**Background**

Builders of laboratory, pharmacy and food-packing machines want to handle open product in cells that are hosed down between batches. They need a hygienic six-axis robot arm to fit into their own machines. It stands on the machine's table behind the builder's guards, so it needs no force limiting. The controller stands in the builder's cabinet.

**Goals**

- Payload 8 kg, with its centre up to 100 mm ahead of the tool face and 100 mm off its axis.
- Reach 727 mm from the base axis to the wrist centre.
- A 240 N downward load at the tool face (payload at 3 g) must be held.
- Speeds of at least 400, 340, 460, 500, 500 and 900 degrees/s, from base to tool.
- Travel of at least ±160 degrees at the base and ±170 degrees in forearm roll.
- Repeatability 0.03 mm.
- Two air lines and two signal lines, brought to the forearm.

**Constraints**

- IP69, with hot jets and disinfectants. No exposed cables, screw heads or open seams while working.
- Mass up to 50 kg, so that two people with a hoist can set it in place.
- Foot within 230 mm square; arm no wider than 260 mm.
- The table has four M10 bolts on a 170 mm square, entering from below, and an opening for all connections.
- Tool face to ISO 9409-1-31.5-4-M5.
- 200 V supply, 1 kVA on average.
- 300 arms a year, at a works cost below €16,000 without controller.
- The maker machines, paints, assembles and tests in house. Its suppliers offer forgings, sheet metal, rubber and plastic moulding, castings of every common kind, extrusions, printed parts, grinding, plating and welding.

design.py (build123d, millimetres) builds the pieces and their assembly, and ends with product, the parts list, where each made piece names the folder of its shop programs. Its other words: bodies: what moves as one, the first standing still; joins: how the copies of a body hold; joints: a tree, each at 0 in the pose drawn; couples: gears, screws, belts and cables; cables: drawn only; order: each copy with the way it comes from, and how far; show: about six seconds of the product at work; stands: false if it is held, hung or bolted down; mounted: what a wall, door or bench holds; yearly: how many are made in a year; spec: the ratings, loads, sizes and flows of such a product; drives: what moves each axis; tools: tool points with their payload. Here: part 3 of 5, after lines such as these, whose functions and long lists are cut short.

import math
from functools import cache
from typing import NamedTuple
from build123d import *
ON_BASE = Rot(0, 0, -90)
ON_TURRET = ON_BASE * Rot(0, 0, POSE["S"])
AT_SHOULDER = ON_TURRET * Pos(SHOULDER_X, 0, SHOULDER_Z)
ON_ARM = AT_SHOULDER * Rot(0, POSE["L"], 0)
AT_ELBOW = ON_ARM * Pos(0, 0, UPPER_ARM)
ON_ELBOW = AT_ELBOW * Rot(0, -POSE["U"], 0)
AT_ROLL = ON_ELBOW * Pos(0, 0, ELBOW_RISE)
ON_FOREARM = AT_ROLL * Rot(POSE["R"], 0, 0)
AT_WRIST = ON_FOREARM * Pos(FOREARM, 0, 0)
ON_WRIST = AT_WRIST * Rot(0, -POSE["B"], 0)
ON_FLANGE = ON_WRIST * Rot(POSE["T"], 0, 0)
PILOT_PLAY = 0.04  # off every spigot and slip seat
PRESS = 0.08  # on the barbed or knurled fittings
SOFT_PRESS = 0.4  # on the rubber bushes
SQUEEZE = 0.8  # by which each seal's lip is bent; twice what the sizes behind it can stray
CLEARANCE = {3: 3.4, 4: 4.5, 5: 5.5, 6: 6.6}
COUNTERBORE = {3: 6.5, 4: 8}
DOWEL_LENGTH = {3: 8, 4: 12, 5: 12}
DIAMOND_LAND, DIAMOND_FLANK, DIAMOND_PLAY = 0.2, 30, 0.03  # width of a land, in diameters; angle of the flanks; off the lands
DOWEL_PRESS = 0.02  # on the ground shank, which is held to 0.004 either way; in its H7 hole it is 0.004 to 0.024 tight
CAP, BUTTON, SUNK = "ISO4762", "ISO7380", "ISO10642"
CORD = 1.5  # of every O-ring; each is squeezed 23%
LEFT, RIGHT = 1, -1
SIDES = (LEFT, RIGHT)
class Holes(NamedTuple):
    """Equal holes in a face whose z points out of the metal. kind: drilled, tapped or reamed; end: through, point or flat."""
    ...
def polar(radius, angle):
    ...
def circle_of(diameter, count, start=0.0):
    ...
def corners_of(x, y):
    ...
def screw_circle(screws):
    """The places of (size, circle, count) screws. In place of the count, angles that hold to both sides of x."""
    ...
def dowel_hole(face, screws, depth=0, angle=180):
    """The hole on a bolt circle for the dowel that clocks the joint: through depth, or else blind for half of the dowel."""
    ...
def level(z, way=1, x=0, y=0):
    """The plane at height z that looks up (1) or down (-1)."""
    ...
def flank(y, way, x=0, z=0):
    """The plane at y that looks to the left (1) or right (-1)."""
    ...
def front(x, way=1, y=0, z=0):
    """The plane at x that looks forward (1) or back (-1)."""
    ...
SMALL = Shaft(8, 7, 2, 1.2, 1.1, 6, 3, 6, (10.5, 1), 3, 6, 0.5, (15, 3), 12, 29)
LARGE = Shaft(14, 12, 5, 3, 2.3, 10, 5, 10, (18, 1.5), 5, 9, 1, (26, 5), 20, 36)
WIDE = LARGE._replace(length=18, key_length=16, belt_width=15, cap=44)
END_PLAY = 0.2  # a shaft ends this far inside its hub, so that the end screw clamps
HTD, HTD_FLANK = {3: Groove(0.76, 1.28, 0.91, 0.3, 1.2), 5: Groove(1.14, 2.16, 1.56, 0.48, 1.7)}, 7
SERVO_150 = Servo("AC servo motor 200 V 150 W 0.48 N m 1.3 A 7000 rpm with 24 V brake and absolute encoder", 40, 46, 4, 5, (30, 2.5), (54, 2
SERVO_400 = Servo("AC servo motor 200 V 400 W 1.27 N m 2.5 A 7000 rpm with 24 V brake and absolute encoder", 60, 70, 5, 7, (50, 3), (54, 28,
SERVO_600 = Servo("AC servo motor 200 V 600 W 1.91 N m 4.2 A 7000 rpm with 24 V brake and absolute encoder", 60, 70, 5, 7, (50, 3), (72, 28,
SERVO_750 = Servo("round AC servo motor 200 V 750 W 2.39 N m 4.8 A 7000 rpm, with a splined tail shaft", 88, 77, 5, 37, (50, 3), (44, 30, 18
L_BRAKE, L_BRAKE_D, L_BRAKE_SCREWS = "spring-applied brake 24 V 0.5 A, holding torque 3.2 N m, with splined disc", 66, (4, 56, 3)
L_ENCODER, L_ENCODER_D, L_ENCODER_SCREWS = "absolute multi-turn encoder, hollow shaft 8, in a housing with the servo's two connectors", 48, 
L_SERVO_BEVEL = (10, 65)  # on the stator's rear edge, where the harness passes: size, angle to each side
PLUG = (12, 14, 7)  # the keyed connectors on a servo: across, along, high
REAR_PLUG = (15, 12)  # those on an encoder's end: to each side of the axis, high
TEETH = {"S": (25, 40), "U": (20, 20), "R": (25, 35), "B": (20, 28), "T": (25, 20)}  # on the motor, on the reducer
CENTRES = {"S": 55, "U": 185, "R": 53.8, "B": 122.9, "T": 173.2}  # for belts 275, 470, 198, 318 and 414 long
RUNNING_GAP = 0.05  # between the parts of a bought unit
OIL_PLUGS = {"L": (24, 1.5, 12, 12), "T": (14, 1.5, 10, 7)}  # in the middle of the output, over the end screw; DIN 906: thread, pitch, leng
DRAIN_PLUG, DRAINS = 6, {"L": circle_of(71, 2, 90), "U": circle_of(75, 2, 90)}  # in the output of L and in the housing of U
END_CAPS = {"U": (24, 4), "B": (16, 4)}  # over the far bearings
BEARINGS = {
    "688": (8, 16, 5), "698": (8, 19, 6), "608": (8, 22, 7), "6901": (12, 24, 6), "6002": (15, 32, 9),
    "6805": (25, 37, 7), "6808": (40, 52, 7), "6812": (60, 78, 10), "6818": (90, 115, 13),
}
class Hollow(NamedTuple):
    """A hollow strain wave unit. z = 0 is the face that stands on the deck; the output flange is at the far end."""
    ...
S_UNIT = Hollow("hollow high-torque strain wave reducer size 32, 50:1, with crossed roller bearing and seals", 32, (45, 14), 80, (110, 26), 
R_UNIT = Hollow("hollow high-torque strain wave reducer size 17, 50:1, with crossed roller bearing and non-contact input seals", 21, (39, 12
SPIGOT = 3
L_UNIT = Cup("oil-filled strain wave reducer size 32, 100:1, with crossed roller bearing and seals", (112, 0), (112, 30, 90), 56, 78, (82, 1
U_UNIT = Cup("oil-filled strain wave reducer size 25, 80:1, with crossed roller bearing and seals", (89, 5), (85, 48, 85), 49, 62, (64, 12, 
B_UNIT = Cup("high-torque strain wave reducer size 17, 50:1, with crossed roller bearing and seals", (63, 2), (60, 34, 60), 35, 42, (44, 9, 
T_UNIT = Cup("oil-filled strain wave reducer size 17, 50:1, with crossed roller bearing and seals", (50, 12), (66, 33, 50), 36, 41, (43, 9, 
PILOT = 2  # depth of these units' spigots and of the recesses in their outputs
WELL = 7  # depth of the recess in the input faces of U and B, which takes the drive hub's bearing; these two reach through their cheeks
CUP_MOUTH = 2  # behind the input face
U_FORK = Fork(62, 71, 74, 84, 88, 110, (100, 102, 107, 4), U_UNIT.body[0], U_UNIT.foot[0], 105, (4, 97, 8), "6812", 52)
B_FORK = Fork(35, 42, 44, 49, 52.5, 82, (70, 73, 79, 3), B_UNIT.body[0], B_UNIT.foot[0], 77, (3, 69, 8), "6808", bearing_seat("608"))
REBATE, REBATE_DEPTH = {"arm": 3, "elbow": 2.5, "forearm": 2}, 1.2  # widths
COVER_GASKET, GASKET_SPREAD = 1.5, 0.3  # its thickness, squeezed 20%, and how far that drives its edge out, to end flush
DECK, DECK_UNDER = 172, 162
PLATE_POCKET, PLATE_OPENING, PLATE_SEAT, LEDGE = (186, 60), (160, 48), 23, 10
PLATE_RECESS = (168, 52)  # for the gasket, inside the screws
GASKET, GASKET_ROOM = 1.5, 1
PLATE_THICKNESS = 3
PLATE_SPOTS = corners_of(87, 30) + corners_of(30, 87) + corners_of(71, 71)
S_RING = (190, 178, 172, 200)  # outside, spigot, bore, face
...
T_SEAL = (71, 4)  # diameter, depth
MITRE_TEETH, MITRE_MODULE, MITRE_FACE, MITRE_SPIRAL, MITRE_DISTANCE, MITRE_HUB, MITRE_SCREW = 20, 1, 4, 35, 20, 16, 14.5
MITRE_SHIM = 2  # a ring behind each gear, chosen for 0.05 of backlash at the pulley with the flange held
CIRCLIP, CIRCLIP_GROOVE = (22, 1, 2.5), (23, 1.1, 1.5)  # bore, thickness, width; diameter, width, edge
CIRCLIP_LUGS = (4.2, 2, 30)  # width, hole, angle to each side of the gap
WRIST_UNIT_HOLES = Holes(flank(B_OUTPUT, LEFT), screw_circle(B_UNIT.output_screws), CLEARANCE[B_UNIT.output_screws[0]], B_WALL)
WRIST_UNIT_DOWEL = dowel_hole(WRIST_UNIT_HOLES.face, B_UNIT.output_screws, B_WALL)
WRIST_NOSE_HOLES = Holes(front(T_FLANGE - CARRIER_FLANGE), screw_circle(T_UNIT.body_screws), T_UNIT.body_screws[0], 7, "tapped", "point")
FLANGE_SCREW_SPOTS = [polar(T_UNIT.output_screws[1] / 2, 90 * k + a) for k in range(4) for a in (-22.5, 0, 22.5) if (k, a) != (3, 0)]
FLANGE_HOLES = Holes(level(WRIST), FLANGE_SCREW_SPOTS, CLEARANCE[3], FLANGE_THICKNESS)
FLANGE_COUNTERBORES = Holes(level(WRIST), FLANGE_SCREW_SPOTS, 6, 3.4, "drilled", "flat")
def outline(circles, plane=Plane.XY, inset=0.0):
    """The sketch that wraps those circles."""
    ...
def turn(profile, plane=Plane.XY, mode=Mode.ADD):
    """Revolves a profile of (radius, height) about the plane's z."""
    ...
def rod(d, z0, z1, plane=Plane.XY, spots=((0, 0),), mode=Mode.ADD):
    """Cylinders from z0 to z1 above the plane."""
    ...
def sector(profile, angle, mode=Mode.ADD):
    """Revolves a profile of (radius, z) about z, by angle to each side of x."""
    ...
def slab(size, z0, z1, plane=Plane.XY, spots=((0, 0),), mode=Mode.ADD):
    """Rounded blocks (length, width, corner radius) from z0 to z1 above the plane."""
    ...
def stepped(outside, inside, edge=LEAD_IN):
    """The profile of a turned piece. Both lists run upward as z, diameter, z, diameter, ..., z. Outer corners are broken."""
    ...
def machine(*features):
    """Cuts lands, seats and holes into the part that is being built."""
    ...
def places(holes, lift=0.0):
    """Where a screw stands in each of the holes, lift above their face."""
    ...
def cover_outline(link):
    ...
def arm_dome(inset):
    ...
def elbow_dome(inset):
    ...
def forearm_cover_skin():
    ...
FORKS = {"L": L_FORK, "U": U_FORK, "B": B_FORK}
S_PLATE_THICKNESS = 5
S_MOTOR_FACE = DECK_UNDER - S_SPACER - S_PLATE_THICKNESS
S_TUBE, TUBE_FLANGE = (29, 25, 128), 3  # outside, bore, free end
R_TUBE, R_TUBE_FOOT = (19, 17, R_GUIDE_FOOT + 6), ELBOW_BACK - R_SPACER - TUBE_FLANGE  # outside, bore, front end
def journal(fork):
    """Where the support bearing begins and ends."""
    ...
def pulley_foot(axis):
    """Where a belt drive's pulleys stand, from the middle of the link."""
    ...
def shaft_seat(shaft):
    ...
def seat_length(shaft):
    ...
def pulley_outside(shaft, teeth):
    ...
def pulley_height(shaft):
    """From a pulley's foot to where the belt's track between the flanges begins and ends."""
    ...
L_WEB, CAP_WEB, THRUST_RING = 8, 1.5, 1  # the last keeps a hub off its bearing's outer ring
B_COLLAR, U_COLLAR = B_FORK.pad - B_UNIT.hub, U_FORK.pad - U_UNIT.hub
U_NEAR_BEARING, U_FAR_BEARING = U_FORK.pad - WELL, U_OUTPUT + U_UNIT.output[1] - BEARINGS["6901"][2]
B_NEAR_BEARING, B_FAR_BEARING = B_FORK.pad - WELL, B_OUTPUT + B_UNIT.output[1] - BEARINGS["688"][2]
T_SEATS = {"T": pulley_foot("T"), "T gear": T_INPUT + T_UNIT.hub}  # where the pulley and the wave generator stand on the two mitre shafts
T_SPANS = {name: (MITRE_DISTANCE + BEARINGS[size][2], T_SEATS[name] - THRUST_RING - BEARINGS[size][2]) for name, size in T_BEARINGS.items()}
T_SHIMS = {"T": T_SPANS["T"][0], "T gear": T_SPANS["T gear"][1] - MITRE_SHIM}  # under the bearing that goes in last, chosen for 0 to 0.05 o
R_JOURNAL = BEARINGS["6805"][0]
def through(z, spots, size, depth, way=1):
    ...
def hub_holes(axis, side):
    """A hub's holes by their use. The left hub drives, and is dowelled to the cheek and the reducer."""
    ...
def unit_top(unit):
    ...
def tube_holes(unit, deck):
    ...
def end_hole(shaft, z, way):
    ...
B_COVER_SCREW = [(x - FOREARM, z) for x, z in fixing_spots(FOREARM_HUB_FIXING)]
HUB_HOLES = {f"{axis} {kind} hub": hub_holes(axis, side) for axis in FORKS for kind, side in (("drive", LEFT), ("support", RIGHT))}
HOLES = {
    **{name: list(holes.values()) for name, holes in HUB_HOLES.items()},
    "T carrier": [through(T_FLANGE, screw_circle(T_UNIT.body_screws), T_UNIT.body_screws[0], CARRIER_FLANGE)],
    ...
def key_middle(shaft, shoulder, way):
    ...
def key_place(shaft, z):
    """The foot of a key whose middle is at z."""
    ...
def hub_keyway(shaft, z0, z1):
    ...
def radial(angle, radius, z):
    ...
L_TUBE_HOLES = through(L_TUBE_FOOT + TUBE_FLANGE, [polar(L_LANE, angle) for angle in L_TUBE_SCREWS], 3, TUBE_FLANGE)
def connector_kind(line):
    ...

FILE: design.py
def make_plug_rack():
    """Drawn in the upper arm's frame."""
    (width, thickness), (across, height, length), face = RACK_SPINE, RACK_BLOCK, flank(-CLIP_FACE, RIGHT)
    (x, low), (_, high) = CLIPS
    middle = (x - width / 2 + across / 2, -CLIP_FACE - height / 2)
    with BuildPart() as rack:
        with BuildSketch(level(RACK_Z - length / 2)) as block:
            with Locations(middle):
                Rectangle(across, height)
            fillet(block.vertices().group_by(Axis.Y)[0], 9)
        extrude(amount=length)
        slab((width, high - low + 12, 3), 0, thickness, face, [(x, RACK_Z)])
        rod(CLEARANCE[4], 0, thickness, face, CLIPS, Mode.SUBTRACT)
        for line, place in RACK_SPOTS.items():
            rod(CONNECTORS[connector_kind(line)][0] - 2 * RACK_LEDGE, RACK_Z - length / 2, RACK_Z + length / 2, spots=[place], mode=Mode.SUBTRACT)
    return rack.part


# ================================================================ seals and gaskets

SEAL_WALL, SEAL_GRIP = 1.85, 0.4  # of the foot, inside and beyond the recess's wall: it is squeezed 18%
BAND_WALL, T_FOOT = 1, 3  # each seal is moulded onto a steel band, which holds its foot against that wall
BAND_REACH = {"S": 5, "L": 5, "U": 4, "R": 4, "B": 3}  # and backs its skirt against a jet, so far into the gap


def seal_foot(r, depth):
    return [(r - SEAL_WALL, -depth), (r - 0.2, -depth), (r + SEAL_GRIP, 0.8 - depth), (r + SEAL_GRIP, 0)]


def over_band(r, z):
    return [(r - SEAL_WALL - BAND_WALL, z), (r - SEAL_WALL, z)]


def lip_seal_profile(sizes, gap, reach):
    """The foot is pressed into the housing at z < 0. The thin lip flares out on the running ring at z = gap, and water from outside closes it."""
    foot, root, lip, depth = sizes[0] / 2, sizes[1] / 2, sizes[2] / 2, sizes[3]
    tip = gap + SQUEEZE
    return [*seal_foot(foot, depth), (root, 0), (lip - 2.5, gap - 2), (lip - 0.6, tip - 0.5), (lip - 1.2, tip), (lip - 3.7, gap - 1.8), (foot - SEAL_WALL, reach + 1), *over_band(foot, reach)]


def flange_seal_profile():
    foot, lip = T_SEAL[0] / 2, FLANGE_D / 2 - SQUEEZE
    return [*seal_foot(foot, T_SEAL[1]), (lip, 1.4), (lip, 0.2), *over_band(foot, T_FOOT - T_SEAL[1])]


def band_profile(d, depth, length):
    outside = d - 2 * SEAL_WALL
    return stepped([-depth, outside, length - depth], [-depth, outside - 2 * BAND_WALL, length - depth], 0)


BANDS = {  # the R seal takes the band of the U seals
    **{axis: band_profile(seal[0], seal[3], seal[3] + BAND_REACH[axis]) for axis, seal in (("S", S_SEAL), *((axis, fork.seal) for axis, fork in FORKS.items()))},
    "T": band_profile(*T_SEAL, T_FOOT),
}
SEALS = {
    "S": lip_seal_profile(S_SEAL, TURRET_FOOT - S_RING[3], BAND_REACH["S"]),
    **{axis: lip_seal_profile(fork.seal, fork.ring_face - fork.end, BAND_REACH[axis]) for axis, fork in FORKS.items()},
    "R": lip_seal_profile(R_SEAL, FOREARM_BACK - 2 - ELBOW_NOSE, BAND_REACH["R"]),
    "T": flange_seal_profile(),
}


@cache
def make_seal(axis):
    with BuildPart() as seal:
        turn(SEALS[axis])
    return seal.part


@cache
def make_seal_band(axis):
    with BuildPart() as band:
        turn(BANDS[axis])
    return band.part


@cache
def make_cover_gasket(link):
    with BuildPart() as gasket:
        extrude(outline(cover_outline(link), inset=GASKET_SPREAD), COVER_GASKET)
        extrude(outline(cover_outline(link), inset=REBATE[link]), COVER_GASKET, mode=Mode.SUBTRACT)
    return gasket.part


@cache
def make_cap_washer(outside, bore):
    with BuildPart() as washer:
        rod(outside, 0, WASHER_THICKNESS)
        rod(bore, 0, WASHER_THICKNESS, mode=Mode.SUBTRACT)
    return washer.part


def make_signal_cap_washer():
    return make_cap_washer(SIGNAL_CAP[0] - 1, SIGNAL_STOP)


def make_air_cap_washer():
    """It is stretched over the cap's collar, and stays there when the cap comes off."""
    return make_cap_washer(AIR_CAP[0] + 1, AIR_STOP - SOFT_PRESS)


# ================================================================ flat pieces

PLATE_SIZE = (PLATE_POCKET[0] - 3, PLATE_POCKET[0] - 3, PLATE_POCKET[1] - 1.5)
PLATE_UNDER = PLATE_SEAT - PLATE_THICKNESS
USER_THREAD, INLET_THREAD = (20, 1.5), (12, 1)
USER_RING, INLET_RING = 22, 13  # the O-rings under their shoulders
LARGE_FITTINGS, SMALL_FITTINGS = [USER_PLUG, CELL_HOLDER], [*AIR_INLETS, VENT]
CELL_TOP = 30  # of its holder, from the plate's underside
STUD_FLANGE, STUD_LENGTH, LUG, LOCK_WASHER = 1, 10, 0.8, 0.5
MAIN_FLANGE = (43, 93, 5, 4)  # width, length, corner radius, thickness
INLET_PORT = (13.157, 1.337)  # Rc 1/4 to ISO 7-1
BOARD_POSTS = [(BOARD_AT[0] + x, BOARD_AT[1] + y) for x, y in BOARD_HOLES]
MAIN_PLUG_STUDS = [(MAIN_PLUG[0] + x, MAIN_PLUG[1] + y) for x, y in corners_of(*MAIN_PLUG_HOLES)]
S_SPACER_SPOTS = circle_of(S_SPACER_CIRCLE, 4, 45)


def motor_screws(servo, x=0):
    spots = [(x + u, v) for u, v in circle_of(servo.circle, 4, 45)]
    return spots[::2] if servo is SERVO_150 else spots


def plate_threads(servo, thickness, x=0):
    return Holes(level(thickness), motor_screws(servo, x), servo.screw, thickness, "tapped")


FLAT_HOLES = {
    "S motor plate": [plate_threads(SERVO_400, S_PLATE_THICKNESS, CENTRES["S"])],
    "U motor plate": [plate_threads(SERVO_600, U_PLATE[2])],
    "Wrist motor plate": [plate_threads(SERVO_150, WRIST_PLATE[2])],
}


def slots(spots, screw, rotation):
    with Locations(*spots):
        SlotCenterToCenter(SLOT_TRAVEL, CLEARANCE[screw], rotation, mode=Mode.SUBTRACT)


def make_s_motor_plate():
    """Open at the side: it comes off the harness, and the belt is led onto the wheel and plucked through the slot."""
    ears = [(x, y, 9) for x, y in S_SPACER_SPOTS] + [(CENTRES["S"] + 24, y, 6) for y in (-24, 24)]
    with BuildPart() as plate:
        with BuildSketch():
            add(outline(ears))
            with Locations((-S_SPACER_CIRCLE / 4, 0)):
                SlotCenterToCenter(S_SPACER_CIRCLE / 2, S_TUBE[0] + 6, mode=Mode.SUBTRACT)
            with Locations((CENTRES["S"], 0)):
                Circle(SERVO_400.pilot[0] / 2 + 0.15, mode=Mode.SUBTRACT)
            slots(S_SPACER_SPOTS, 5, 0)
        extrude(amount=S_PLATE_THICKNESS)
        machine(*FLAT_HOLES["S motor plate"])
    return plate.part


def motor_plate(name, size, servo, spots):
    with BuildPart() as plate:
        with BuildSketch():
            RectangleRounded(*size[:2], 6)
            Circle(servo.pilot[0] / 2 + 0.15, mode=Mode.SUBTRACT)
            slots(spots, servo.screw, 90)
        extrude(amount=size[2])
        machine(*FLAT_HOLES[name])
    return plate.part


def make_u_motor_plate():
    return motor_plate("U motor plate", U_PLATE, SERVO_600, U_PLATE_SLOTS)


@cache
def make_wrist_motor_plate():
    return motor_plate("Wrist motor plate", WRIST_PLATE, SERVO_150, WRIST_PLATE_SLOTS)


def make_r_tube_flange():
    with BuildPart() as flange:
        with BuildSketch():
            add(outline([(0, 0, R_TUBE[0] / 2 + 4), *((x, y, 5) for x, y in R_SPACER_SPOTS)]))
            Circle(R_TUBE[0] / 2 + 0.05, mode=Mode.SUBTRACT)
            with Locations(*R_SPACER_SPOTS):
                Circle(CLEARANCE[4] / 2, mode=Mode.SUBTRACT)
        extrude(amount=TUBE_FLANGE)
    return flange.part


def make_connector_plate():
    """Its studs and bushes are welded on, so only the sealed fittings pass through it inside the gasket."""
    with BuildPart() as plate:
        slab(PLATE_SIZE, 0, PLATE_THICKNESS)
        slab((*MAIN_PLUG_CUT, 3), 0, PLATE_THICKNESS, spots=[MAIN_PLUG], mode=Mode.SUBTRACT)
        for d, spots in ((CLEARANCE[4], PLATE_SPOTS), (USER_THREAD[0] + 0.4, LARGE_FITTINGS), (INLET_THREAD[0] + 0.4, SMALL_FITTINGS)):
            rod(d, 0, PLATE_THICKNESS, spots=spots, mode=Mode.SUBTRACT)
    return plate.part


def make_plate_gasket():
    with BuildPart() as gasket:
        slab((PLATE_RECESS[0] - 0.6, PLATE_RECESS[0] - 0.6, PLATE_RECESS[1] - 0.3), 0, GASKET)
        slab((PLATE_OPENING[0], *PLATE_OPENING), 0, GASKET, mode=Mode.SUBTRACT)
    return gasket.part


def make_battery_board():
    with BuildPart() as board:
        slab((*BOARD[:2], 2), 0, BOARD[2])
        rod(3.2, 0, BOARD[2], spots=BOARD_HOLES, mode=Mode.SUBTRACT)
    return board.part


# ================================================================ bought parts

CAP_HEADS = {3: (5.5, 2.5), 4: (7, 3), 5: (8.5, 4), 6: (10, 5)}  # diameter, key
BUTTON_HEADS = {3: (5.7, 1.65, 2), 4: (7.6, 2.2, 2.5), 5: (9.5, 2.75, 3)}  # diameter, height, key


def hexagon(across, z0, z1, mode=Mode.ADD):
    with BuildSketch(level(z0)) as sketch:
        RegularPolygon(across / 2, 6, major_radius=False)
    extrude(sketch.sketch, z1 - z0, mode=mode)


def screw(d, length, head, key, top, socket):
    tip = 0.12 * d
    with BuildPart() as piece:
        turn([(0, -length), (d / 2 - tip, -length), (d / 2, tip - length), *head, (0, top)])
        hexagon(key, top - socket, top, Mode.SUBTRACT)
    return piece.part


@cache
def make_cap_screw(d, length):
    head, key = CAP_HEADS[d]
    return screw(d, length, [(d / 2, 0), (head / 2, 0), (head / 2, 0.9 * d), (0.45 * head, d)], key, d, 0.55 * d)


@cache
def make_button_screw(d, length):
    head, high, key = BUTTON_HEADS[d]
    return screw(d, length, [(d / 2, 0), (head / 2, 0), (head / 2, 0.15 * high), (0.45 * head, 0.4 * high), (0.22 * head, high)], key, high, 0.6 * high)


@cache
def make_countersunk_screw(length):
    return screw(3, length, [(1.5, -1.86), (3.36, 0)], 2, 0, 1.3)


@cache
def make_set_screw(d, length):
    return screw(d, length, [(d / 2, 0)], d / 2, 0, 0.39 * length)


@cache
def make_oil_plug(axis):
    """Its taper is left out"""
    d, _, length, key = OIL_PLUGS[axis]
    with BuildPart() as plug:
        turn(stepped([-length, d, 0], [-length, 0, 0], 0.9))
        hexagon(key, -length / 2, 0, Mode.SUBTRACT)
    return plug.part


def make_end_cap(axis):
    d, length = END_CAPS[axis]
    return plain_turned([-length, d + 1.5 * SOFT_PRESS, 0], [-length, d - 3, -1.2, 0, 0])

@cache
def make_dowel(d):
    """Its round lower half is pressed in, with x toward the pilot. The two lands of its upper half lie on y."""
    length, head, land, slope = DOWEL_LENGTH[d], d - DIAMOND_PLAY, DIAMOND_LAND * d, math.tan(math.radians(DIAMOND_FLANK))
    across = (land + math.sqrt(head**2 - land**2) * slope) / 2
    with BuildPart() as pin:
        turn(stepped([0, d + DOWEL_PRESS, length / 2, head, length], [0, 0, length], 0.1 * d))
        with BuildSketch(level(length / 2)):
            Circle(d)
            Polygon((across, 0), (0, across / slope), (-across, 0), (0, -across / slope), align=None, mode=Mode.SUBTRACT)
        extrude(amount=length / 2, mode=Mode.SUBTRACT)
    return pin.part


@cache
def make_distance_ring(name):
    bore, outside, length, _ = RINGS[name]
    return sleeve(outside, bore, 0, length)


def make_circlip():
    """As it lies in its groove. Its width tapers toward the lugs, which is left out"""
    (_, thickness, width), (lug, hole, angle), r = CIRCLIP, CIRCLIP_LUGS, CIRCLIP_GROOVE[0] / 2
    with BuildPart() as circlip:
        sector([(r - width, 0), (r, 0), (r, thickness), (r - width, thickness)], 180 - angle)
        lugs = [polar(r - lug / 2 - 0.1, 180 + side * angle) for side in SIDES]
        rod(lug, 0, thickness, spots=lugs)
        rod(hole, 0, thickness, spots=lugs, mode=Mode.SUBTRACT)
    return circlip.part


def sleeve(outside, bore, z0, z1):
    with BuildPart() as piece:
        turn([(bore / 2, z0), (outside / 2, z0), (outside / 2, z1), (bore / 2, z1)])
    return piece.part


@cache
def make_nut(d, across, high):
    with BuildPart() as nut:
        hexagon(across, 0, high)
        turn([(d / 2, 0), (across / 2, 0), (0.58 * across, 0.18 * high), (0.58 * across, 0.82 * high), (across / 2, high), (d / 2, high)], mode=Mode.INTERSECT)
    return nut.part


@cache
def make_end_washer(shaft, d=0):
    return sleeve(d or shaft.washer[0], shaft.screw + 0.3, 0, shaft.washer[1])


@cache
def make_key(shaft):
    with BuildPart() as key:
        with BuildSketch():
            SlotOverall(shaft.key_length, shaft.key)
        extrude(amount=shaft.key)
    return key.part


@cache
def make_bearing_ring(name, outer):
    """The raceway is drawn where the inner ring floats on its hub."""
    d, outside, width = BEARINGS[name]
    floats = name in (fork.bearing for fork in FORKS.values())
    r = (d + 0.32 * (outside - d)) / 2 + (RUNNING_GAP if floats else 0.2) * outer
    raceway = [(r, width / 2 - 1), (r - 1, width / 2), (r, width / 2 + 1)] * floats
    seat = [(outside / 2 - 0.3, width), (outside / 2, width - 0.3), (outside / 2, 0.3), (outside / 2 - 0.3, 0)] if outer else [(d / 2, width), (d / 2, 0)]
    with BuildPart() as ring:
        turn([(r, 0), *raceway, (r, width), *seat])
    return ring.part


@cache
def make_spacer(d, length):
    with BuildPart() as spacer:
        hexagon(d + 3, -length, 0)
        rod(d, 0, 8)
        rod(d, -length, 10 - length, mode=Mode.SUBTRACT)
    return spacer.part


def servo_plug(servo, z, foot):
    across, along, high = PLUG
    slab((across, along, 2), foot, servo.square / 2 + high, Plane((0, 0, z), x_dir=(0, 1, 0), z_dir=(1, 0, 0)))


def plug_heights(servo):
    """Where the power and the encoder connector sit along a servo, whose flange is z = 0."""
    return -servo.flange - 12, -sum(servo.lengths) + servo.lengths[2] / 2


def rotor_sizes(servo):
    """Diameters of the shaft, the magnets and the brake's housing."""
    return {SERVO_150: (12, 19, 36), SERVO_750: (20, 46, L_BRAKE_D)}.get(servo, (20, 31, 52))


L_BRAKE_FACE, L_ENCODER_FACE, L_SERVO_END = (-sum(SERVO_750.lengths[:k]) for k in (1, 2, 3))
L_STUB = (8, 10)  # of the rotor, in the encoder: diameter, length
L_STATOR_HOLES = [Holes(level(L_BRAKE_FACE, -1), L_TUBE_HOLES.spots, 3, 6, "tapped"), Holes(level(L_BRAKE_FACE, -1), screw_circle(L_BRAKE_SCREWS), L_BRAKE_SCREWS[0], 11, "tapped")]
L_BRAKE_HOLES = through(L_ENCODER_FACE, screw_circle(L_BRAKE_SCREWS), L_BRAKE_SCREWS[0], SERVO_750.lengths[1], -1)
L_BRAKE_THREADS = Holes(level(L_ENCODER_FACE, -1), screw_circle(L_ENCODER_SCREWS), L_ENCODER_SCREWS[0], 8, "tapped")
L_ENCODER_HOLES = through(L_SERVO_END, screw_circle(L_ENCODER_SCREWS), L_ENCODER_SCREWS[0], SERVO_750.lengths[2], -1)


@cache
def make_stator(servo):
    (shaft, drum, _), square, length = rotor_sizes(servo), servo.square, servo.lengths[0]
    relief = square - servo.circle * math.sqrt(0.5) + CAP_HEADS[servo.screw][0] + 1.4
    with BuildPart() as stator:
        if servo is SERVO_750:
            (bevel, angle), r = L_SERVO_BEVEL, square / 2
            rod(square, -length, 0)
            sector([(r - bevel, -length), (r + 1, -length), (r + 1, bevel + 1 - length)], angle, Mode.SUBTRACT)
            rod(CAP_HEADS[servo.screw][0] + 3.5, -length, -servo.flange, spots=motor_screws(servo), mode=Mode.SUBTRACT)
            machine(*L_STATOR_HOLES)
        else:
            slab((square, square, square / 8), -length, 0)
            slab((relief, relief, 3), -length, -servo.flange, spots=corners_of(square / 2, square / 2), mode=Mode.SUBTRACT)
        rod(servo.pilot[0] - PILOT_PLAY, 0, servo.pilot[1])
        rod(CLEARANCE[servo.screw], -servo.flange, 0, spots=motor_screws(servo), mode=Mode.SUBTRACT)
        rod(drum + 1, -length, -6, mode=Mode.SUBTRACT)
        rod(shaft + 2 * RUNNING_GAP, -6, servo.pilot[1], mode=Mode.SUBTRACT)
        if not servo.rear and servo is not SERVO_750:
            servo_plug(servo, plug_heights(servo)[0], square / 2 - 1)
    return stator.part


@cache
def make_rotor(servo):
    (d, drum, housing), (stator, brake, _), shaft = rotor_sizes(servo), servo.lengths, servo.shaft
    disc, tip = -stator - brake, servo.shoulder + seat_length(shaft)
    end = end_hole(shaft, tip, 1)
    if servo is SERVO_750:  # its spline is left out
        tail = [disc - L_STUB[1], L_STUB[0], disc + PILOT + 1, d, PILOT + RUNNING_GAP - stator]
    else:
        tail = [disc - 5, housing - 14, disc - 4, d, -stator - 7, housing - 8, -stator - 4, d, RUNNING_GAP - stator]
    with BuildPart() as rotor:
        turn(stepped([*tail, drum, -6 - RUNNING_GAP, d, servo.shoulder, shaft_seat(shaft), tip], [tail[0], 0, tip], 0))
        with Locations(key_place(shaft, key_middle(shaft, servo.shoulder, 1))):
            add(make_key(shaft))
        machine(end)
    return rotor.part


@cache
def make_brake(servo):
    (d, _, housing), (stator, brake, _) = rotor_sizes(servo), servo.lengths
    bore = d + 2 * RUNNING_GAP
    with BuildPart() as piece:
        turn(stepped([-stator - brake, housing, -stator], [-stator - brake, bore, -stator - 7.3, housing - 6, -stator - 3.7, bore, -stator], 0))
    return piece.part


@cache
def make_encoder(servo):
    housing, end = rotor_sizes(servo)[2], -sum(servo.lengths)
    top = end + servo.lengths[2]
    with BuildPart() as encoder:
        turn(stepped([end, housing, top], [end, 0, end + 6, housing - 5, top], 0.5))
        if servo.rear:
            slab((PLUG[1], PLUG[0], 2), end - REAR_PLUG[1], end, spots=[(0, side * REAR_PLUG[0]) for side in SIDES])
        else:
            servo_plug(servo, plug_heights(servo)[1], housing / 2 - 2)
    return encoder.part


def make_l_brake():
    """Its spigot stands in the stator's bore. The disc and the springs inside it are left out"""
    d, drum, _ = rotor_sizes(SERVO_750)
    top = L_BRAKE_FACE + PILOT
    with BuildPart() as brake:
        turn(stepped([L_ENCODER_FACE, L_BRAKE_D, L_BRAKE_FACE, drum + 1 - PILOT_PLAY, top], [L_ENCODER_FACE, 28, L_ENCODER_FACE + PILOT, d + 2 * RUNNING_GAP, top]))
        machine(L_BRAKE_HOLES, L_BRAKE_THREADS)
    return brake.part


def make_l_encoder():
    """The leads of the stator and the brake plug into its housing, so both of the servo's connectors lie in the hub's mouth."""
    top, (across, along, _) = L_ENCODER_FACE + PILOT - END_PLAY, PLUG
    with BuildPart() as encoder:
        turn(stepped([L_SERVO_END, L_ENCODER_D, L_ENCODER_FACE, 28 - PILOT_PLAY, top], [L_SERVO_END, 0, L_ENCODER_FACE - L_STUB[1] - 1, L_STUB[0] + 2 * RUNNING_GAP, top]))
        for side in SIDES:
            slab((across, along, 2), L_ENCODER_D / 2 - 1, L_BRAKE_D / 2 - 0.5, flank(0, side, 0, (L_SERVO_END + L_ENCODER_FACE) / 2))
        machine(L_ENCODER_HOLES)
    return encoder.part


def tapped(z, way, screws, depth, spots=None):
    return Holes(level(z, way), spots or screw_circle(screws), screws[0], depth, "tapped")


def unit_holes(unit):
    """The tapped holes of a reducer: in its circular spline, its output and its wave generator."""
    if isinstance(unit, Hollow):
        return tapped(0, -1, unit.deck_screws, 12), tapped(unit_top(unit), 1, unit.tube_screws, 6), tapped(-unit.shaft[1], -1, unit.input_screws, 7)
    body = tapped(0, -1, unit.body_screws, 9) if unit in (U_UNIT, B_UNIT) else None
    return body, tapped(unit.length, 1, unit.output_screws, unit.output[1] - 2, FLANGE_SCREW_SPOTS if unit is T_UNIT else None), None


def unit_dowels(unit):
    """The dowel holes of a reducer: in its circular spline and its output. The uneven screws of the T flange need none."""
    if isinstance(unit, Hollow):
        return [dowel_hole(level(0, -1), unit.deck_screws), dowel_hole(level(unit_top(unit) - SPIGOT), unit.flange_screws)]
    return [dowel_hole(level(0, -1), unit.body_screws), dowel_hole(level(unit.length), unit.output_screws)] * (unit is not T_UNIT)


def drain_holes(axis):
    """The threads of the filler and the drain."""
    face = level(L_UNIT.length) if axis == "L" else level(0, -1)
    return Holes(face, DRAINS[axis], DRAIN_PLUG, L_UNIT.output[1], "tapped")


def output_mouth(unit):
    """Where the centre hole of a cup unit's output opens."""
    return unit.length + math.copysign(PILOT, unit.pilots[1])


def roller_track(r, z, gap=0.0):
    """The vee of a crossed roller bearing, upward."""
    return [(r + gap, z - 2 - gap / 2), (r + 2 + 1.5 * gap, z), (r + gap, z + 2 + gap / 2)]


@cache
def make_circular_spline(unit):
    gap, cup = RUNNING_GAP, unit.cup / 2 + 0.3
    with BuildPart() as spline:
        if isinstance(unit, Hollow):
            (d, length), pilot, hub, top = unit.body, (unit.pilots[0] - PILOT_PLAY) / 2, unit.bore / 2 + 5 + gap, unit.body[1] + unit.flange[1] - 7
            turn([(hub, -SPIGOT), (pilot, -SPIGOT), (pilot, 0), (d / 2, 0), *roller_track(d / 2, (length + top) / 2), (d / 2, top), (cup, top), (cup, 3), (hub, 3)])
        else:
            (foot, step), (d, length, neck), (output, thick, _), end = unit.foot, unit.body, unit.output, unit.length - 1
            hub, pilot, cover, play = unit.shaft.d * 0.9, abs(unit.pilots[0]) / 2, CUP_MOUTH - 0.5, PILOT_PLAY / 2
            if unit.pilots[0] > 0:
                lid = [(hub, cover), (hub, -PILOT), (pilot - play, -PILOT), (pilot - play, 0)]
            else:
                lid = [(pilot + cover, cover), (pilot + cover, WELL + 4), (hub, WELL + 4), (hub, WELL), (pilot, WELL), (pilot, 0)]
            outside = [(foot / 2 - play, 0), *[(foot / 2 - play, step), (d / 2 - play, step)] * (foot != d), (d / 2 - play, length)] + [(neck / 2, length), (neck / 2, end)] * (neck < d)
            track = roller_track(output / 2, unit.length - thick / 2, gap)[::-1]
            turn([*lid, *outside, (output / 2 + gap, end), *track, (output / 2 + gap, unit.length - thick - 0.5), (cup, unit.length - thick - 0.5), (cup, cover)])
            if unit in (L_UNIT, T_UNIT):
                machine(through(length, screw_circle(unit.body_screws), unit.body_screws[0], length - step))
            elif unit is U_UNIT:
                drains = drain_holes("U")
                machine(drains)
                for side in SIDES:
                    rod(4, cup - 1, DRAINS["U"][0][1], flank(0, side, 0, drains.depth - 2.5), mode=Mode.SUBTRACT)
            else:
                machine(Holes(level(0, -1), B_COVER_SCREW, CLEARANCE[3], 2))  # for the tip of the cover's screw
        machine(*filter(None, unit_holes(unit)[:1]), *unit_dowels(unit)[:1])
    return spline.part


@cache
def make_flexspline(unit):
    gap, cup = RUNNING_GAP, unit.cup / 2
    with BuildPart() as spline:
        if isinstance(unit, Hollow):
            (d, length), (flange, thick), bore = unit.body, unit.flange, unit.bore / 2
            face, pilot, web = length + thick, (unit.pilots[1] - PILOT_PLAY) / 2, length + thick - 7 + gap
            track = roller_track(d / 2, length + (thick - 7) / 2, gap)[::-1]
            turn([
                (d / 2 + gap, length), (flange / 2, length), (flange / 2, face), (pilot, face), (pilot, face + SPIGOT), (bore, face + SPIGOT), (bore, web + 3), (bore + 2.5 + gap, web + 3),
                (bore + 2.5 + gap, web), (cup - 0.6, web), (cup - 0.6, 4), (cup, 4), (cup, web), (d / 2 + gap, web), *track,
            ])
            machine(through(face, screw_circle(unit.flange_screws), unit.flange_screws[0], thick))
        else:
            (output, thick, hole), face, pilot = unit.output, unit.length, abs(unit.pilots[1]) / 2
            mouth = [(pilot - PILOT_PLAY / 2, face), (pilot - PILOT_PLAY / 2, face + PILOT), (hole / 2, face + PILOT)] if unit.pilots[1] > 0 else [(pilot, face), (pilot, face - PILOT), (hole / 2, face - PILOT)]
            web = face - thick
            turn([(cup - 0.6, CUP_MOUTH), (cup, CUP_MOUTH), (cup, web), (output / 2, web), *roller_track(output / 2, face - thick / 2), (output / 2, face), *mouth, (hole / 2, web), (cup - 0.6, web)])
            if unit is L_UNIT:
                machine(drain_holes("L"))
        machine(unit_holes(unit)[1], *unit_dowels(unit)[1:])
    return spline.part


@cache
def make_wave_generator(unit):
    plug = unit.cup - 1.4
    with BuildPart() as generator:
        if isinstance(unit, Hollow):
            (d, out), hub, web = unit.shaft, unit.bore + 10, unit.body[1] + unit.flange[1] - 7
            inside = [-out, R_JOURNAL, PILOT - out, unit.bore, web + 3] if unit is R_UNIT else [-out, unit.bore, web + 3]
            turn(stepped([-out, d - PILOT_PLAY, -SPIGOT - 1, hub, 5, plug, unit.body[1] - 6, hub, web, unit.bore + 5, web + 3], inside, 0))
            machine(unit_holes(unit)[2])
        else:
            shaft, start = unit.shaft, CUP_MOUTH + 0.5
            bore, hub, seat, top = shaft.d / 2, 0.9 * shaft.d - RUNNING_GAP, unit.hub + shaft.length, start + unit.cup / 7
            if unit.pilots[0] > 0:
                web = [(hub, start), (plug / 2, start), (plug / 2, top), (shaft.washer[0] / 2 + 1.5, top), (shaft.washer[0] / 2 + 1.5, seat)]
            else:  # dished round the well
                dish, floor = CUP_MOUTH - unit.pilots[0] / 2, WELL + 4.5
                web = [(hub, floor), (dish, floor), (dish, start), (plug / 2, start), (plug / 2, top), (dish + 2, floor + 3), (hub, seat)]
            turn([(bore, unit.hub), (hub, unit.hub), *web, (bore, seat)])
            hub_keyway(shaft, unit.hub, seat)
    return generator.part


@cache
def make_mitre_gear(phase, hand):
    """Spiral teeth on a 45 degree cone whose apex is the origin. The keyway and the set screw that bears on the key are on the x side."""
    m, r = MITRE_MODULE, MITRE_MODULE * MITRE_TEETH / 2
    cone, k = r * math.sqrt(2), math.sqrt(0.5)
    toe = 1 - MITRE_FACE / cone
    flank_rows = [(-1.4, 0.86), (-0.7, 0.85), (0, 0.7), (0.5, 0.5), (1, 0.24)]  # height over the pitch cone, half thickness; in modules

    def tooth_section(scale):
        points = [(r + h * m * k, way * w * m, r - h * m * k) for way in (1, -1) for h, w in flank_rows[::way]]
        wind = hand * math.degrees(math.tan(math.radians(MITRE_SPIRAL)) * math.log(scale) / k)
        return Wire.make_polygon([Vector(p).rotate(Axis.Z, wind) * scale for p in points])

    root, back = (r - 1.25 * m * k, r + 1.25 * m * k), MITRE_DISTANCE - MITRE_SHIM
    with BuildPart() as gear:
        turn([(SMALL.d / 2, root[1] * toe), (root[0] * toe, root[1] * toe), root, (MITRE_HUB / 2, root[1] + 1), (MITRE_HUB / 2, back), (SMALL.d / 2, back)])
        tooth = Solid.make_loft([tooth_section(s) for s in (toe + 0.01, (1 + toe) / 2, 0.995)])
        with PolarLocations(0, MITRE_TEETH, phase):
            add(tooth)
        hub_keyway(SMALL, 0, back)
        rod(3, 0, MITRE_HUB, radial(0, 0, MITRE_SCREW), mode=Mode.SUBTRACT)
    return gear.part


def make_belt(axis):
    """The motor's pulley stands at x = centre distance. The teeth, which lie in the grooves, are left out"""
    shaft = SERVOS[axis].shaft
    wheels = [(x, 0, pulley_outside(shaft, teeth) / 2) for x, teeth in zip((CENTRES[axis], 0), TEETH[axis])]
    start, end = pulley_height(shaft)
    with BuildPart() as belt:
        plane = level((start + end - shaft.belt_width) / 2)
        extrude(outline(wheels, plane, -HTD[shaft.pitch].belt_back), shaft.belt_width)
        extrude(outline(wheels, plane), shaft.belt_width, mode=Mode.SUBTRACT)
    return belt.part


HEAD_HEIGHT = {(CAP, 4): 4, (BUTTON, 3): BUTTON_HEADS[3][1]}


def fixing_places(fixing, rim, hand=1):
    """The seats of the heads, with x toward the nearest wall."""
    return [rim.location * Pos(x, hand * y, fixing.seat) * Rot(0, 0, hand * angle) for x, y, angle in fixing.spots]


def sealant(fixing, skin, rim, hand=1):
    """What fills a counterbore, struck off level with the cover. It also runs round the head, which is left out"""
    with BuildPart() as fill:
        add(fixing_places(fixing, rim, hand)[0].inverse() * skin)
        rod(COUNTERBORE[fixing.size] - PILOT_PLAY, HEAD_HEIGHT[fixing.standard, fixing.size], 40, mode=Mode.INTERSECT)
    return fill.part


@cache
def make_fill(name):
    fixing = FIXINGS[name][0]
    if fixing.link == "arm":
        return sealant(fixing, arm_dome(0), flank(ARM_RIM, LEFT), -LEFT)
    if fixing.link == "elbow":
        return sealant(fixing, elbow_dome(0), front(ELBOW_BACK, -1))
    return sealant(fixing, forearm_cover_skin(), flank(FOREARM_RIM, LEFT))


CLIP_RISE = CLIP_BORE / 2 + 1.2
CLIP_LOOP = flank(0, LEFT, CLIP_REACH, CLIP_RISE)


@cache
def make_cable_clip():
    with BuildPart() as clip:
        slab((CLIP_REACH + 5, 10, 1), 0, 2, spots=[(CLIP_REACH / 2 - 2.5, 0)])
        rod(CLIP_BORE + 2.4, -4.5, 4.5, CLIP_LOOP)
        rod(CLIP_BORE, -6, 6, CLIP_LOOP, mode=Mode.SUBTRACT)
        rod(CLEARANCE[4], 0, 2, mode=Mode.SUBTRACT)
    return clip.part


CABLE_D, POWER_D = 4, 5  # the power cables of S, L and U are the thick ones
LAY = CABLE_D + 0.1
BUNDLES, BUNDLE_GRIP = {"S": 17.6, "L": 16.1, "U": 15.2, "R": 13.4}, 0.2  # bores of the bushes beside each joint, and by how much their bundles are thicker
RIBBON_CORNER = (2.5 * LAY + 0.5, 0.5 * LAY + 0.5)  # where the thick cable lies among the six by two that pass L
R_BUSH = 10  # length of the bushes at both ends of the twist of R


def plain_turned(outside, inside):
    with BuildPart() as piece:
        turn(stepped(outside, inside, 0.3))
    return piece.part


@cache
def make_line_socket(kind):
    """It stands in the rack, whose middle is z = 0. The contacts and the latch are left out"""
    (d, length, passage), top = CONNECTORS[kind], RACK_BLOCK[2] / 2
    neck = d - 2 * RACK_LEDGE - RACK_PLAY
    return plain_turned([-length / 2, d - 3, 4 - length / 2, d, -top - RACK_PLAY, neck, top], [-length / 2, passage, -1, d - 3, top])


@cache
def make_line_plug(kind):
    (d, length, passage), top = CONNECTORS[kind], RACK_BLOCK[2] / 2
    return plain_turned([-1, d - 3, top, d, length / 2 - 4, d - 3, length / 2], [-1, passage, length / 2])


def make_flanged_bush(bore, bundle):
    """Clamps the harness where it leaves a guide tube or passes a wall."""
    return plain_turned([-10, bore + SOFT_PRESS, 0, bore + 3, 1.5], [-10, bundle, 1.5])


@cache
def make_r_tube_bush():
    return plain_turned([0, R_TUBE[1] + SOFT_PRESS, R_BUSH], [0, BUNDLES["R"], R_BUSH])


def make_clip_bush(axis):
    """Lines a clip, so that it grips the harness."""
    return plain_turned([-5, CLIP_BORE + SOFT_PRESS, 5], [-5, BUNDLES[axis], 5])


SOCKET_FLOOR = PORT_TOP - SIGNAL_SEATS[0].steps[0][1]


@cache
def make_signal_socket():
    """Potted, and sealed in the floor of its well. While a tool's lead is plugged in, a sealed M24 gland takes the cap's place."""
    tail, foot = SOCKET_TAIL - SOCKET_FLOOR, SOCKET_BOSS - SOCKET_FLOOR
    return bulkhead([tail, SOCKET_THREAD[0] - 3, foot, SOCKET_THREAD[0], 0, SOCKET_RING + 5, 3], [tail, 0, -5, 12, 3], SOCKET_RING, 1)


@cache
def make_air_outlet():
    """Its push-in collar is inside the forearm. Outside, the port is a plain thread for the cap or the user's fitting."""
    floor, bore = PORT_TOP - AIR_SEATS[0].steps[0][1], AIR_SEATS[0].steps[1][0]
    return plain_turned([AIR_COLLAR, bore - 0.4, AIR_COLLAR + 1.5, bore - 1.6, AIR_COLLAR + 3, bore + PRESS, floor, 8.4, floor + 1], [AIR_COLLAR, CABLE_D, floor - 2, 2.5, floor + 1])


def make_main_connector():
    """Its flange stands on those of the four studs."""
    face = -STUD_FLANGE
    with BuildPart() as connector:
        slab(MAIN_FLANGE[:3], face - MAIN_FLANGE[3], face)
        slab((38, 72, 6), -18, face - MAIN_FLANGE[3])
        slab((32, 66, 3), -18, -10, mode=Mode.SUBTRACT)
        slab((MAIN_PLUG_CUT[0] - 1, MAIN_PLUG_CUT[1] - 1, 3), face, 17)
        rod(CLEARANCE[4], face - MAIN_FLANGE[3], face, spots=corners_of(*MAIN_PLUG_HOLES), mode=Mode.SUBTRACT)
    return connector.part


def make_connector_gasket():
    """Squeezed from 1.25 to the studs' flanges, by 20%."""
    with BuildPart() as gasket:
        slab(MAIN_FLANGE[:3], -1.25, 0)
        slab((*MAIN_PLUG_CUT, 3), -1.25, 0, mode=Mode.SUBTRACT)
        rod(6, -1.25, 0, spots=corners_of(*MAIN_PLUG_HOLES), mode=Mode.SUBTRACT)
    return gasket.part


def bulkhead(outside, inside, ring, head=-1):
    """A fitting whose shoulder at z = 0 has a groove for an O-ring of that bore. head: the side on which that shoulder stands."""
    r, depth = ring / 2 - 0.1, 0.77 * CORD * head
    with BuildPart() as fitting:
        add(plain_turned(outside, inside))
        turn([(r, depth), (r + 2, depth), (r + 2, 0), (r, 0)][::-head], mode=Mode.SUBTRACT)
    return fitting.part


def make_user_connector():
    return bulkhead([-16, 22, -3, 28, 0, USER_THREAD[0], 16], [-16, 17, -7, 0, 16], USER_RING)


@cache
def make_air_inlet():
    return bulkhead([-16, 19, 0, INLET_THREAD[0], 13], [-16, INLET_PORT[0], -6, 4, 13], INLET_RING)


def make_cell_holder():
    """Its cap unscrews from below, through the table's opening, so that the cell is changed with the power on."""
    return bulkhead([-14, 24, -3, 28, 0, USER_THREAD[0], 16, USER_THREAD[0] - 2, CELL_TOP], [-14, 0, CELL_TOP], USER_RING)


def make_vent():
    """Lets the warm air of the whole arm out and in through a membrane, and blows off if an air line leaks."""
    return bulkhead([-8, 19, 0, INLET_THREAD[0], 11], [-8, 0, -4, 7, 11], INLET_RING)


@cache
def make_o_ring(bore):
    with BuildPart() as ring:
        Torus((bore + CORD) / 2, CORD / 2)
    return ring.part


@cache
def make_weld_stud():
    return plain_turned([0, 5.5, STUD_FLANGE, 4, STUD_LENGTH], [0, 0, STUD_LENGTH])


@cache
def make_weld_bush(thread, length):
    return plain_turned([0, thread + 3.5, STUD_FLANGE, thread + 2, length], [0, 0, length - 2 * thread, thread, length])


def make_earth_lug():
    with BuildPart() as lug:
        rod(8, 0, LUG)
        slab((12, 4, 1), 0, LUG, spots=[(7, 0)])
        rod(4, 8, 14, front(0, z=2))
        rod(4.3, 0, LUG, mode=Mode.SUBTRACT)
    return lug.part


# ================================================================ where the drives stand


def at(frame, plane):
    return frame * plane.location


SPIN = Rot(0, 0, 90)
FLIP = Rot(180, 0, 0)
S_AXIS = ON_BASE * Rot(0, 0, S_MOTOR_ANGLE)
L_AXIS = {side: at(AT_SHOULDER, flank(0, side)) for side in SIDES}  # on the turret
L_CHEEK = {side: at(ON_ARM, flank(0, side)) for side in SIDES}
L_CLOCK = Rot(0, 0, 90 + L_LEAN)
L_BACK = L_AXIS[RIGHT] * L_CLOCK.inverse()  # its x points at the harness
U_CHEEK = {side: at(AT_ELBOW, flank(0, side)) for side in SIDES}
U_AXIS = {side: at(ON_ELBOW, flank(0, side)) for side in SIDES}  # on the elbow
R_AXIS, R_TURNED = at(AT_ROLL, front(0)), at(ON_FOREARM, front(0))
B_CHEEK = {side: at(AT_WRIST, flank(0, side)) for side in SIDES}
B_AXIS = {side: at(ON_WRIST, flank(0, side)) for side in SIDES}  # on the wrist
T_AXIS, T_TURNED = at(ON_WRIST, front(0)), at(ON_FLANGE, front(0))
R_BACK = at(ON_ELBOW, ELBOW_SHAFT_SEAT.face)
ON_PLATE = ON_BASE * Pos(0, 0, PLATE_UNDER)
ON_EARTH_STUD = ON_PLATE * Pos(*EARTH_STUD, PLATE_THICKNESS + STUD_FLANGE)


def up(z):
    return Pos(0, 0, z)


SERVOS = {"S": SERVO_400, "L": SERVO_750, "U": SERVO_600, "R": SERVO_150, "B": SERVO_150, "T": SERVO_150}
MOTOR = {  # the flange of each servo; the connectors of S, R, B and T are on the x side
    "S": S_AXIS * Pos(CENTRES["S"], 0, S_MOTOR_FACE) * SPIN.inverse(),
    "L": L_AXIS[LEFT] * up(L_MOTOR_FACE) * L_CLOCK,
    "U": at(ON_ARM, ARM_MOTOR_LAND.face) * SPIN.inverse(),
    "R": at(ON_ELBOW, ELBOW_MOTOR_HOLES.face),
    "B": at(ON_FOREARM, FOREARM_MOTOR_LANDS[LEFT].face) * SPIN.inverse(),
    "T": at(ON_FOREARM, FOREARM_MOTOR_LANDS[RIGHT].face) * SPIN,
}
UNITS = {"S": S_UNIT, "L": L_UNIT, "U": U_UNIT, "R": R_UNIT, "B": B_UNIT, "T": T_UNIT}
SPLINE = {  # the circular spline of each reducer
    "S": ON_BASE * up(DECK),
    "L": L_AXIS[LEFT] * up(L_INPUT),
    "U": U_CHEEK[RIGHT] * up(-U_FORK.pad),
    "R": R_AXIS * up(R_DECK),
    "B": B_CHEEK[RIGHT] * up(-B_FORK.pad),
    "T": T_AXIS * up(T_INPUT),
}
OUTPUT = {
    "S": ON_TURRET * up(DECK),
    "L": L_CHEEK[LEFT] * up(L_INPUT),
    "U": U_AXIS[RIGHT] * up(-U_FORK.pad),
    "R": R_TURNED * up(R_DECK),
    "B": B_AXIS[RIGHT] * up(-B_FORK.pad),
    "T": T_TURNED * up(T_INPUT),
}
WAVE = {**SPLINE, "L": SPLINE["L"] * L_CLOCK}
INPUT_SHAFT = {"U": U_CHEEK[LEFT], "B": B_CHEEK[LEFT], "T": B_AXIS[RIGHT]}
MOTOR_PULLEY = {axis: MOTOR[axis] * up(SERVOS[axis].shoulder) for axis in "SURBT"}
INPUT_PULLEY = {axis: INPUT_SHAFT[axis] * up(pulley_foot(axis)) for axis in "UBT"}


def belt_place(axis):
    """On the driven pulley's axis, level with the foot of the motor's pulley, and x toward it."""
    pulley = Plane(MOTOR_PULLEY[axis])
    centre = pulley.from_local_coords((*tuple(pulley.to_local_coords({**INPUT_SHAFT, "S": ON_BASE, "R": R_AXIS}[axis].position))[:2], 0))
    return Plane(centre, x_dir=pulley.origin - centre, z_dir=pulley.z_dir).location

def screws_in(frame, holes, lift=0.0):
    return [frame * place for place in places(holes, lift)]


def from_behind(frame, holes, thickness=0.0):
    """Screws that enter the holes at their far end."""
    return [place * FLIP for place in screws_in(frame, holes, -holes.depth - thickness)]


def motor_screw_places(axis):
    return [MOTOR[axis] * Pos(*spot, -SERVOS[axis].flange) * FLIP for spot in motor_screws(SERVOS[axis])]


def washer_place(axis):
    """Each end washer is bedded on sealant, which closes the keyway."""
    beyond_bearing = {"U": U_FORK.pad - U_FAR_BEARING, "B": B_FORK.pad - B_FAR_BEARING}
    return WAVE[axis] * up(beyond_bearing.get(axis, UNITS[axis].hub + UNITS[axis].shaft.length))


def plug_place(axis):
    return OUTPUT[axis] * up(output_mouth(UNITS[axis]) - 0.3)


COVERS = {  # link, the frame that the cover is drawn in, its rim, and the hand of its outline on that rim
    "Left arm cover": ("arm", ON_ARM, flank(ARM_RIM, LEFT), -LEFT),
    "Right arm cover": ("arm", ON_ARM, flank(-ARM_RIM, RIGHT), -RIGHT),
    "Elbow cover": ("elbow", ON_ELBOW, front(ELBOW_BACK, -1), 1),
    "Left forearm cover": ("forearm", ON_FOREARM, flank(FOREARM_RIM, LEFT), 1),
    "Right forearm cover": ("forearm", ON_FOREARM * FLIP, flank(FOREARM_RIM, LEFT), 1),
}
FIXINGS = {  # those that share a screw and a fill
    "Arm rim": [ARM_RIM_FIXING], "Arm shoulder": [ARM_HUB_FIXINGS["L"]], "Arm top": [ARM_HUB_FIXINGS["U"]], "Elbow low": ELBOW_FIXINGS[:1], "Elbow top": ELBOW_FIXINGS[1:],
    "Forearm tail": [FOREARM_TAIL_FIXING], "Forearm side": [FOREARM_RIM_FIXING, FOREARM_HUB_FIXING],
}
FIXING_PLACES = {
    name: [frame * place for link, frame, rim, hand in COVERS.values() for fixing in fixings if fixing.link == link for place in fixing_places(fixing, rim, hand)] for name, fixings in FIXINGS.items()
}
CORD_LIFT = 0.4 * CORD  # of an O-ring's middle, into its groove
T_SHAFTS = {"T": B_AXIS[RIGHT], "T gear": T_AXIS}
PULLEY_BEARINGS = [B_CHEEK[LEFT] * up(B_NEAR_BEARING)] + [B_CHEEK[RIGHT] * up(z) for z in (MITRE_DISTANCE, T_SPANS["T"][1])]
GEAR_BEARINGS = [T_AXIS * up(z) for z in (MITRE_DISTANCE, T_SPANS["T gear"][1])]
U_RING_FOOT, B_RING_FOOT = U_FAR_BEARING + BEARINGS["6901"][2], B_FAR_BEARING + BEARINGS["688"][2]
RINGS = {  # between each bearing and what is drawn against it: bore, outside, length, places
    "Gear shim": (SMALL.d, 10, MITRE_SHIM, [frame * up(MITRE_DISTANCE - MITRE_SHIM) for frame in T_SHAFTS.values()] + [T_SHAFTS[name] * up(z) for name, z in T_SHIMS.items()]),
    "Pulley ring": (SMALL.d, 11, THRUST_RING, [frame * up(-THRUST_RING) for frame in (INPUT_PULLEY["B"], INPUT_PULLEY["T"], T_AXIS * up(T_SEATS["T gear"]))]),
    "Generator ring": (SMALL.d, 10, B_COLLAR - SMALL.length - B_RING_FOOT, [B_CHEEK[LEFT] * up(B_RING_FOOT)]),
    "U pulley ring": (LARGE.d, 20, THRUST_RING, [INPUT_PULLEY["U"] * up(-THRUST_RING)]),
    "U generator ring": (BEARINGS["6901"][0], 16, U_COLLAR - LARGE.length - U_RING_FOOT, [U_CHEEK[LEFT] * up(U_RING_FOOT)]),
}
U_WASHER = 15  # it touches only the far bearing's inner ring
SUPPORT_BEARINGS = {axis: frames[RIGHT] * up(journal(FORKS[axis])[0]) for axis, frames in (("L", L_AXIS), ("U", U_AXIS), ("B", B_AXIS))}
SEAL_PLACES = {
    "S": [at(ON_TURRET, TURRET_SEAL_SEAT.face)],
    **{axis: [frames[side] * up(FORKS[axis].end) for side in SIDES] for axis, frames in (("L", L_AXIS), ("U", U_AXIS), ("B", B_AXIS))},
    "R": [R_AXIS * up(ELBOW_NOSE)],
    "T": [T_AXIS * up(NOSE_END)],
}
R_BEARING = R_BACK * up(-BEARINGS["6805"][2])
SMALL_CAPS = [MOTOR_PULLEY[axis] for axis in "RBT"] + [INPUT_PULLEY[axis] for axis in "BT"]
LARGE_CAPS = [MOTOR_PULLEY["U"], INPUT_PULLEY["U"]]
CLIP_PLACES = screws_in(ON_ARM, ARM_CLIP_HOLES, RACK_SPINE[1]) + [ON_PLATE * Pos(*CLAMP_POST, PLATE_THICKNESS + CLAMP_HEIGHT) * Rot(0, 0, 180)]
GREASE_PLUGS = screws_in(B_CHEEK[RIGHT], HUB_HOLES["B support hub"]["grease plugs"], -0.5)
DRAIN_PLUGS = screws_in(OUTPUT["L"], drain_holes("L"), -0.5) + screws_in(SPLINE["U"], drain_holes("U"), -0.5)
IN_RACK = {kind: [ON_ARM * Pos(*place, RACK_Z) for line, place in RACK_SPOTS.items() if connector_kind(line) == kind] for kind in CONNECTORS}
R_CLAMP = at(ON_FOREARM, FOREARM_CLAMP_LAND.face)
LEAD_POST_PLACE = at(ON_ELBOW, ELBOW_POST_HOLE.face)
R_CLAMP_END = WRIST_MOTOR_X[LEFT] + R_BUSH / 2
R_BUSHES = [R_AXIS * up(ELBOW_BACK - R_SPACER), at(ON_FOREARM, front(R_CLAMP_END - R_BUSH, z=-BUNDLE_DROP))]

DOWELS = {  # size, and the mouth of the hole that it is pressed into
    **{name: (holes.d, screws_in(frame, holes)[0]) for name, frame, holes in (
        ("S deck dowel", ON_BASE, BASE_DECK_DOWEL), ("S output dowel", ON_TURRET, TURRET_FLOOR_DOWEL), ("L reducer dowel", ON_TURRET, TURRET_UNIT_DOWEL),
        ("L hub dowel", ON_ARM, ARM_DOWELS[0]), ("U hub dowel", ON_ARM, ARM_DOWELS[1]), ("U output dowel", ON_ELBOW, ELBOW_UNIT_DOWEL),
        ("R deck dowel", ON_ELBOW, ELBOW_DECK_DOWEL), ("R output dowel", ON_FOREARM, FOREARM_UNIT_DOWEL), ("B hub dowel", ON_FOREARM, FOREARM_HUB_DOWEL),
        ("B output dowel", ON_WRIST, WRIST_UNIT_DOWEL),
    )},
    **{name: (holes.d, from_behind(frame, holes)[0]) for name, frame, holes in (
        ("L output dowel", L_CHEEK[LEFT], HUB_HOLES["L drive hub"]["reducer dowel"]), ("U reducer dowel", U_CHEEK[LEFT], HUB_HOLES["U drive hub"]["reducer dowel"]),
        ("B reducer dowel", B_CHEEK[LEFT], HUB_HOLES["B drive hub"]["reducer dowel"]),
    )},
}


def hub_screw_places(axis, cheeks):
    return [place for side in SIDES for place in screws_in(cheeks[side], hub_holes(axis, side)["cheek screws"])]


SCREWS = {  # standard, size, length, places; all screws, studs and nuts but the earth nut go in with medium threadlocker
    "S deck screw": (CAP, 6, 20, from_behind(ON_BASE, BASE_DECK_HOLES)),
    "S output screw": (CAP, 5, 30, screws_in(ON_TURRET, TURRET_FLOOR_HOLES, S_UNIT.flange[1])),
    "S wheel screw": (CAP, 3, 25, screws_in(ON_BASE, HOLES["S wheel"][0])),
    "S tube screw": (CAP, 3, 8, screws_in(ON_TURRET, tube_holes(S_UNIT, DECK))),
    "S motor screw": (CAP, 5, 12, motor_screw_places("S")),
    "S plate screw": (CAP, 5, 12, [S_AXIS * Pos(*spot, S_MOTOR_FACE) * FLIP for spot in S_SPACER_SPOTS]),
    "L reducer screw": (CAP, 6, 40, screws_in(ON_TURRET, TURRET_UNIT_HOLES, L_UNIT.body[1])),
    "L output screw": (CAP, 6, 16, screws_in(L_CHEEK[LEFT], HUB_HOLES["L drive hub"]["reducer screws"])),
    "L motor screw": (CAP, 5, 45, motor_screw_places("L")),
    "L brake screw": (CAP, 4, 40, screws_in(MOTOR["L"], L_BRAKE_HOLES)),
    "L encoder screw": (CAP, 3, 25, screws_in(MOTOR["L"], L_ENCODER_HOLES)),
    "L tube screw": (CAP, 3, 8, screws_in(L_BACK, L_TUBE_HOLES)),
    "L hub screw": (CAP, 5, 16, hub_screw_places("L", L_CHEEK)),
    "U reducer screw": (CAP, 4, 12, screws_in(U_CHEEK[LEFT], HUB_HOLES["U drive hub"]["reducer screws"])),
    "U output screw": (CAP, 6, 16, from_behind(ON_ELBOW, ELBOW_UNIT_HOLES)),
    "U motor screw": (CAP, 5, 12, motor_screw_places("U")),
    "U plate screw": (CAP, 5, 12, screws_in(ON_ARM, ARM_MOTOR_HOLES, U_PLATE[2])),
    "U hub screw": (CAP, 4, 12, hub_screw_places("U", U_CHEEK)),
    "R deck screw": (CAP, 4, 16, from_behind(ON_ELBOW, ELBOW_DECK_HOLES)),
    "R output screw": (CAP, 3, 20, screws_in(ON_FOREARM, FOREARM_UNIT_HOLES, R_UNIT.flange[1])),
    "R shaft screw": (CAP, 3, 10, from_behind(R_AXIS, HOLES["R shaft"][0])),
    "R tube screw": (CAP, 3, 8, screws_in(R_TURNED, tube_holes(R_UNIT, R_DECK))),
    "R flange screw": (BUTTON, 4, 10, screws_in(ON_ELBOW, ELBOW_SPACER_HOLES, R_SPACER + TUBE_FLANGE)),
    "R clamp screw": (BUTTON, 4, 8, screws_in(ON_FOREARM, FOREARM_CLAMP_HOLES, BUNDLE_CLAMP_FOOT[2])),
    "Lead post screw": (BUTTON, 4, 10, screws_in(ON_ELBOW, ELBOW_POST_THREAD, LEAD_POST_FOOT[2])),
    "Wrist motor screw": (CAP, 4, 10, [place for axis in "RBT" for place in motor_screw_places(axis)]),
    "Wrist plate screw": (BUTTON, 4, 10, [MOTOR[axis] * Pos(*spot, WRIST_PLATE[2]) for axis in "RBT" for spot in WRIST_PLATE_SLOTS]),
    "B reducer screw": (SUNK, 3, 12, screws_in(B_CHEEK[LEFT], HUB_HOLES["B drive hub"]["reducer screws"])),
    "B output screw": (CAP, 4, 10, from_behind(ON_WRIST, WRIST_UNIT_HOLES)),
    "B hub screw": (SUNK, 3, 8, hub_screw_places("B", B_CHEEK)),
    "T reducer screw": (CAP, 3, 30, screws_in(ON_WRIST, WRIST_NOSE_HOLES, CARRIER_FLANGE + T_UNIT.body[1] - T_UNIT.foot[1])),
    "Flange screw": (CAP, 3, 16, screws_in(T_TURNED, FLANGE_HOLES, -FLANGE_COUNTERBORES.depth)),
    "Large cap screw": (BUTTON, 5, LARGE.screw_length, [place * up(LARGE.length + CAP_WEB) for place in LARGE_CAPS]),
    "Wide cap screw": (BUTTON, 5, WIDE.screw_length, [MOTOR_PULLEY["S"] * up(WIDE.length + CAP_WEB)]),
    "Small cap screw": (BUTTON, 3, SMALL.screw_length, [place * up(SMALL.length + CAP_WEB) for place in SMALL_CAPS]),
    "Large end screw": (BUTTON, 5, LARGE.screw_length, [washer_place(axis) * up(LARGE.washer[1]) for axis in "LU"]),
    "Small end screw": (BUTTON, 3, SMALL.screw_length, [washer_place(axis) * up(SMALL.washer[1]) for axis in "BT"]),
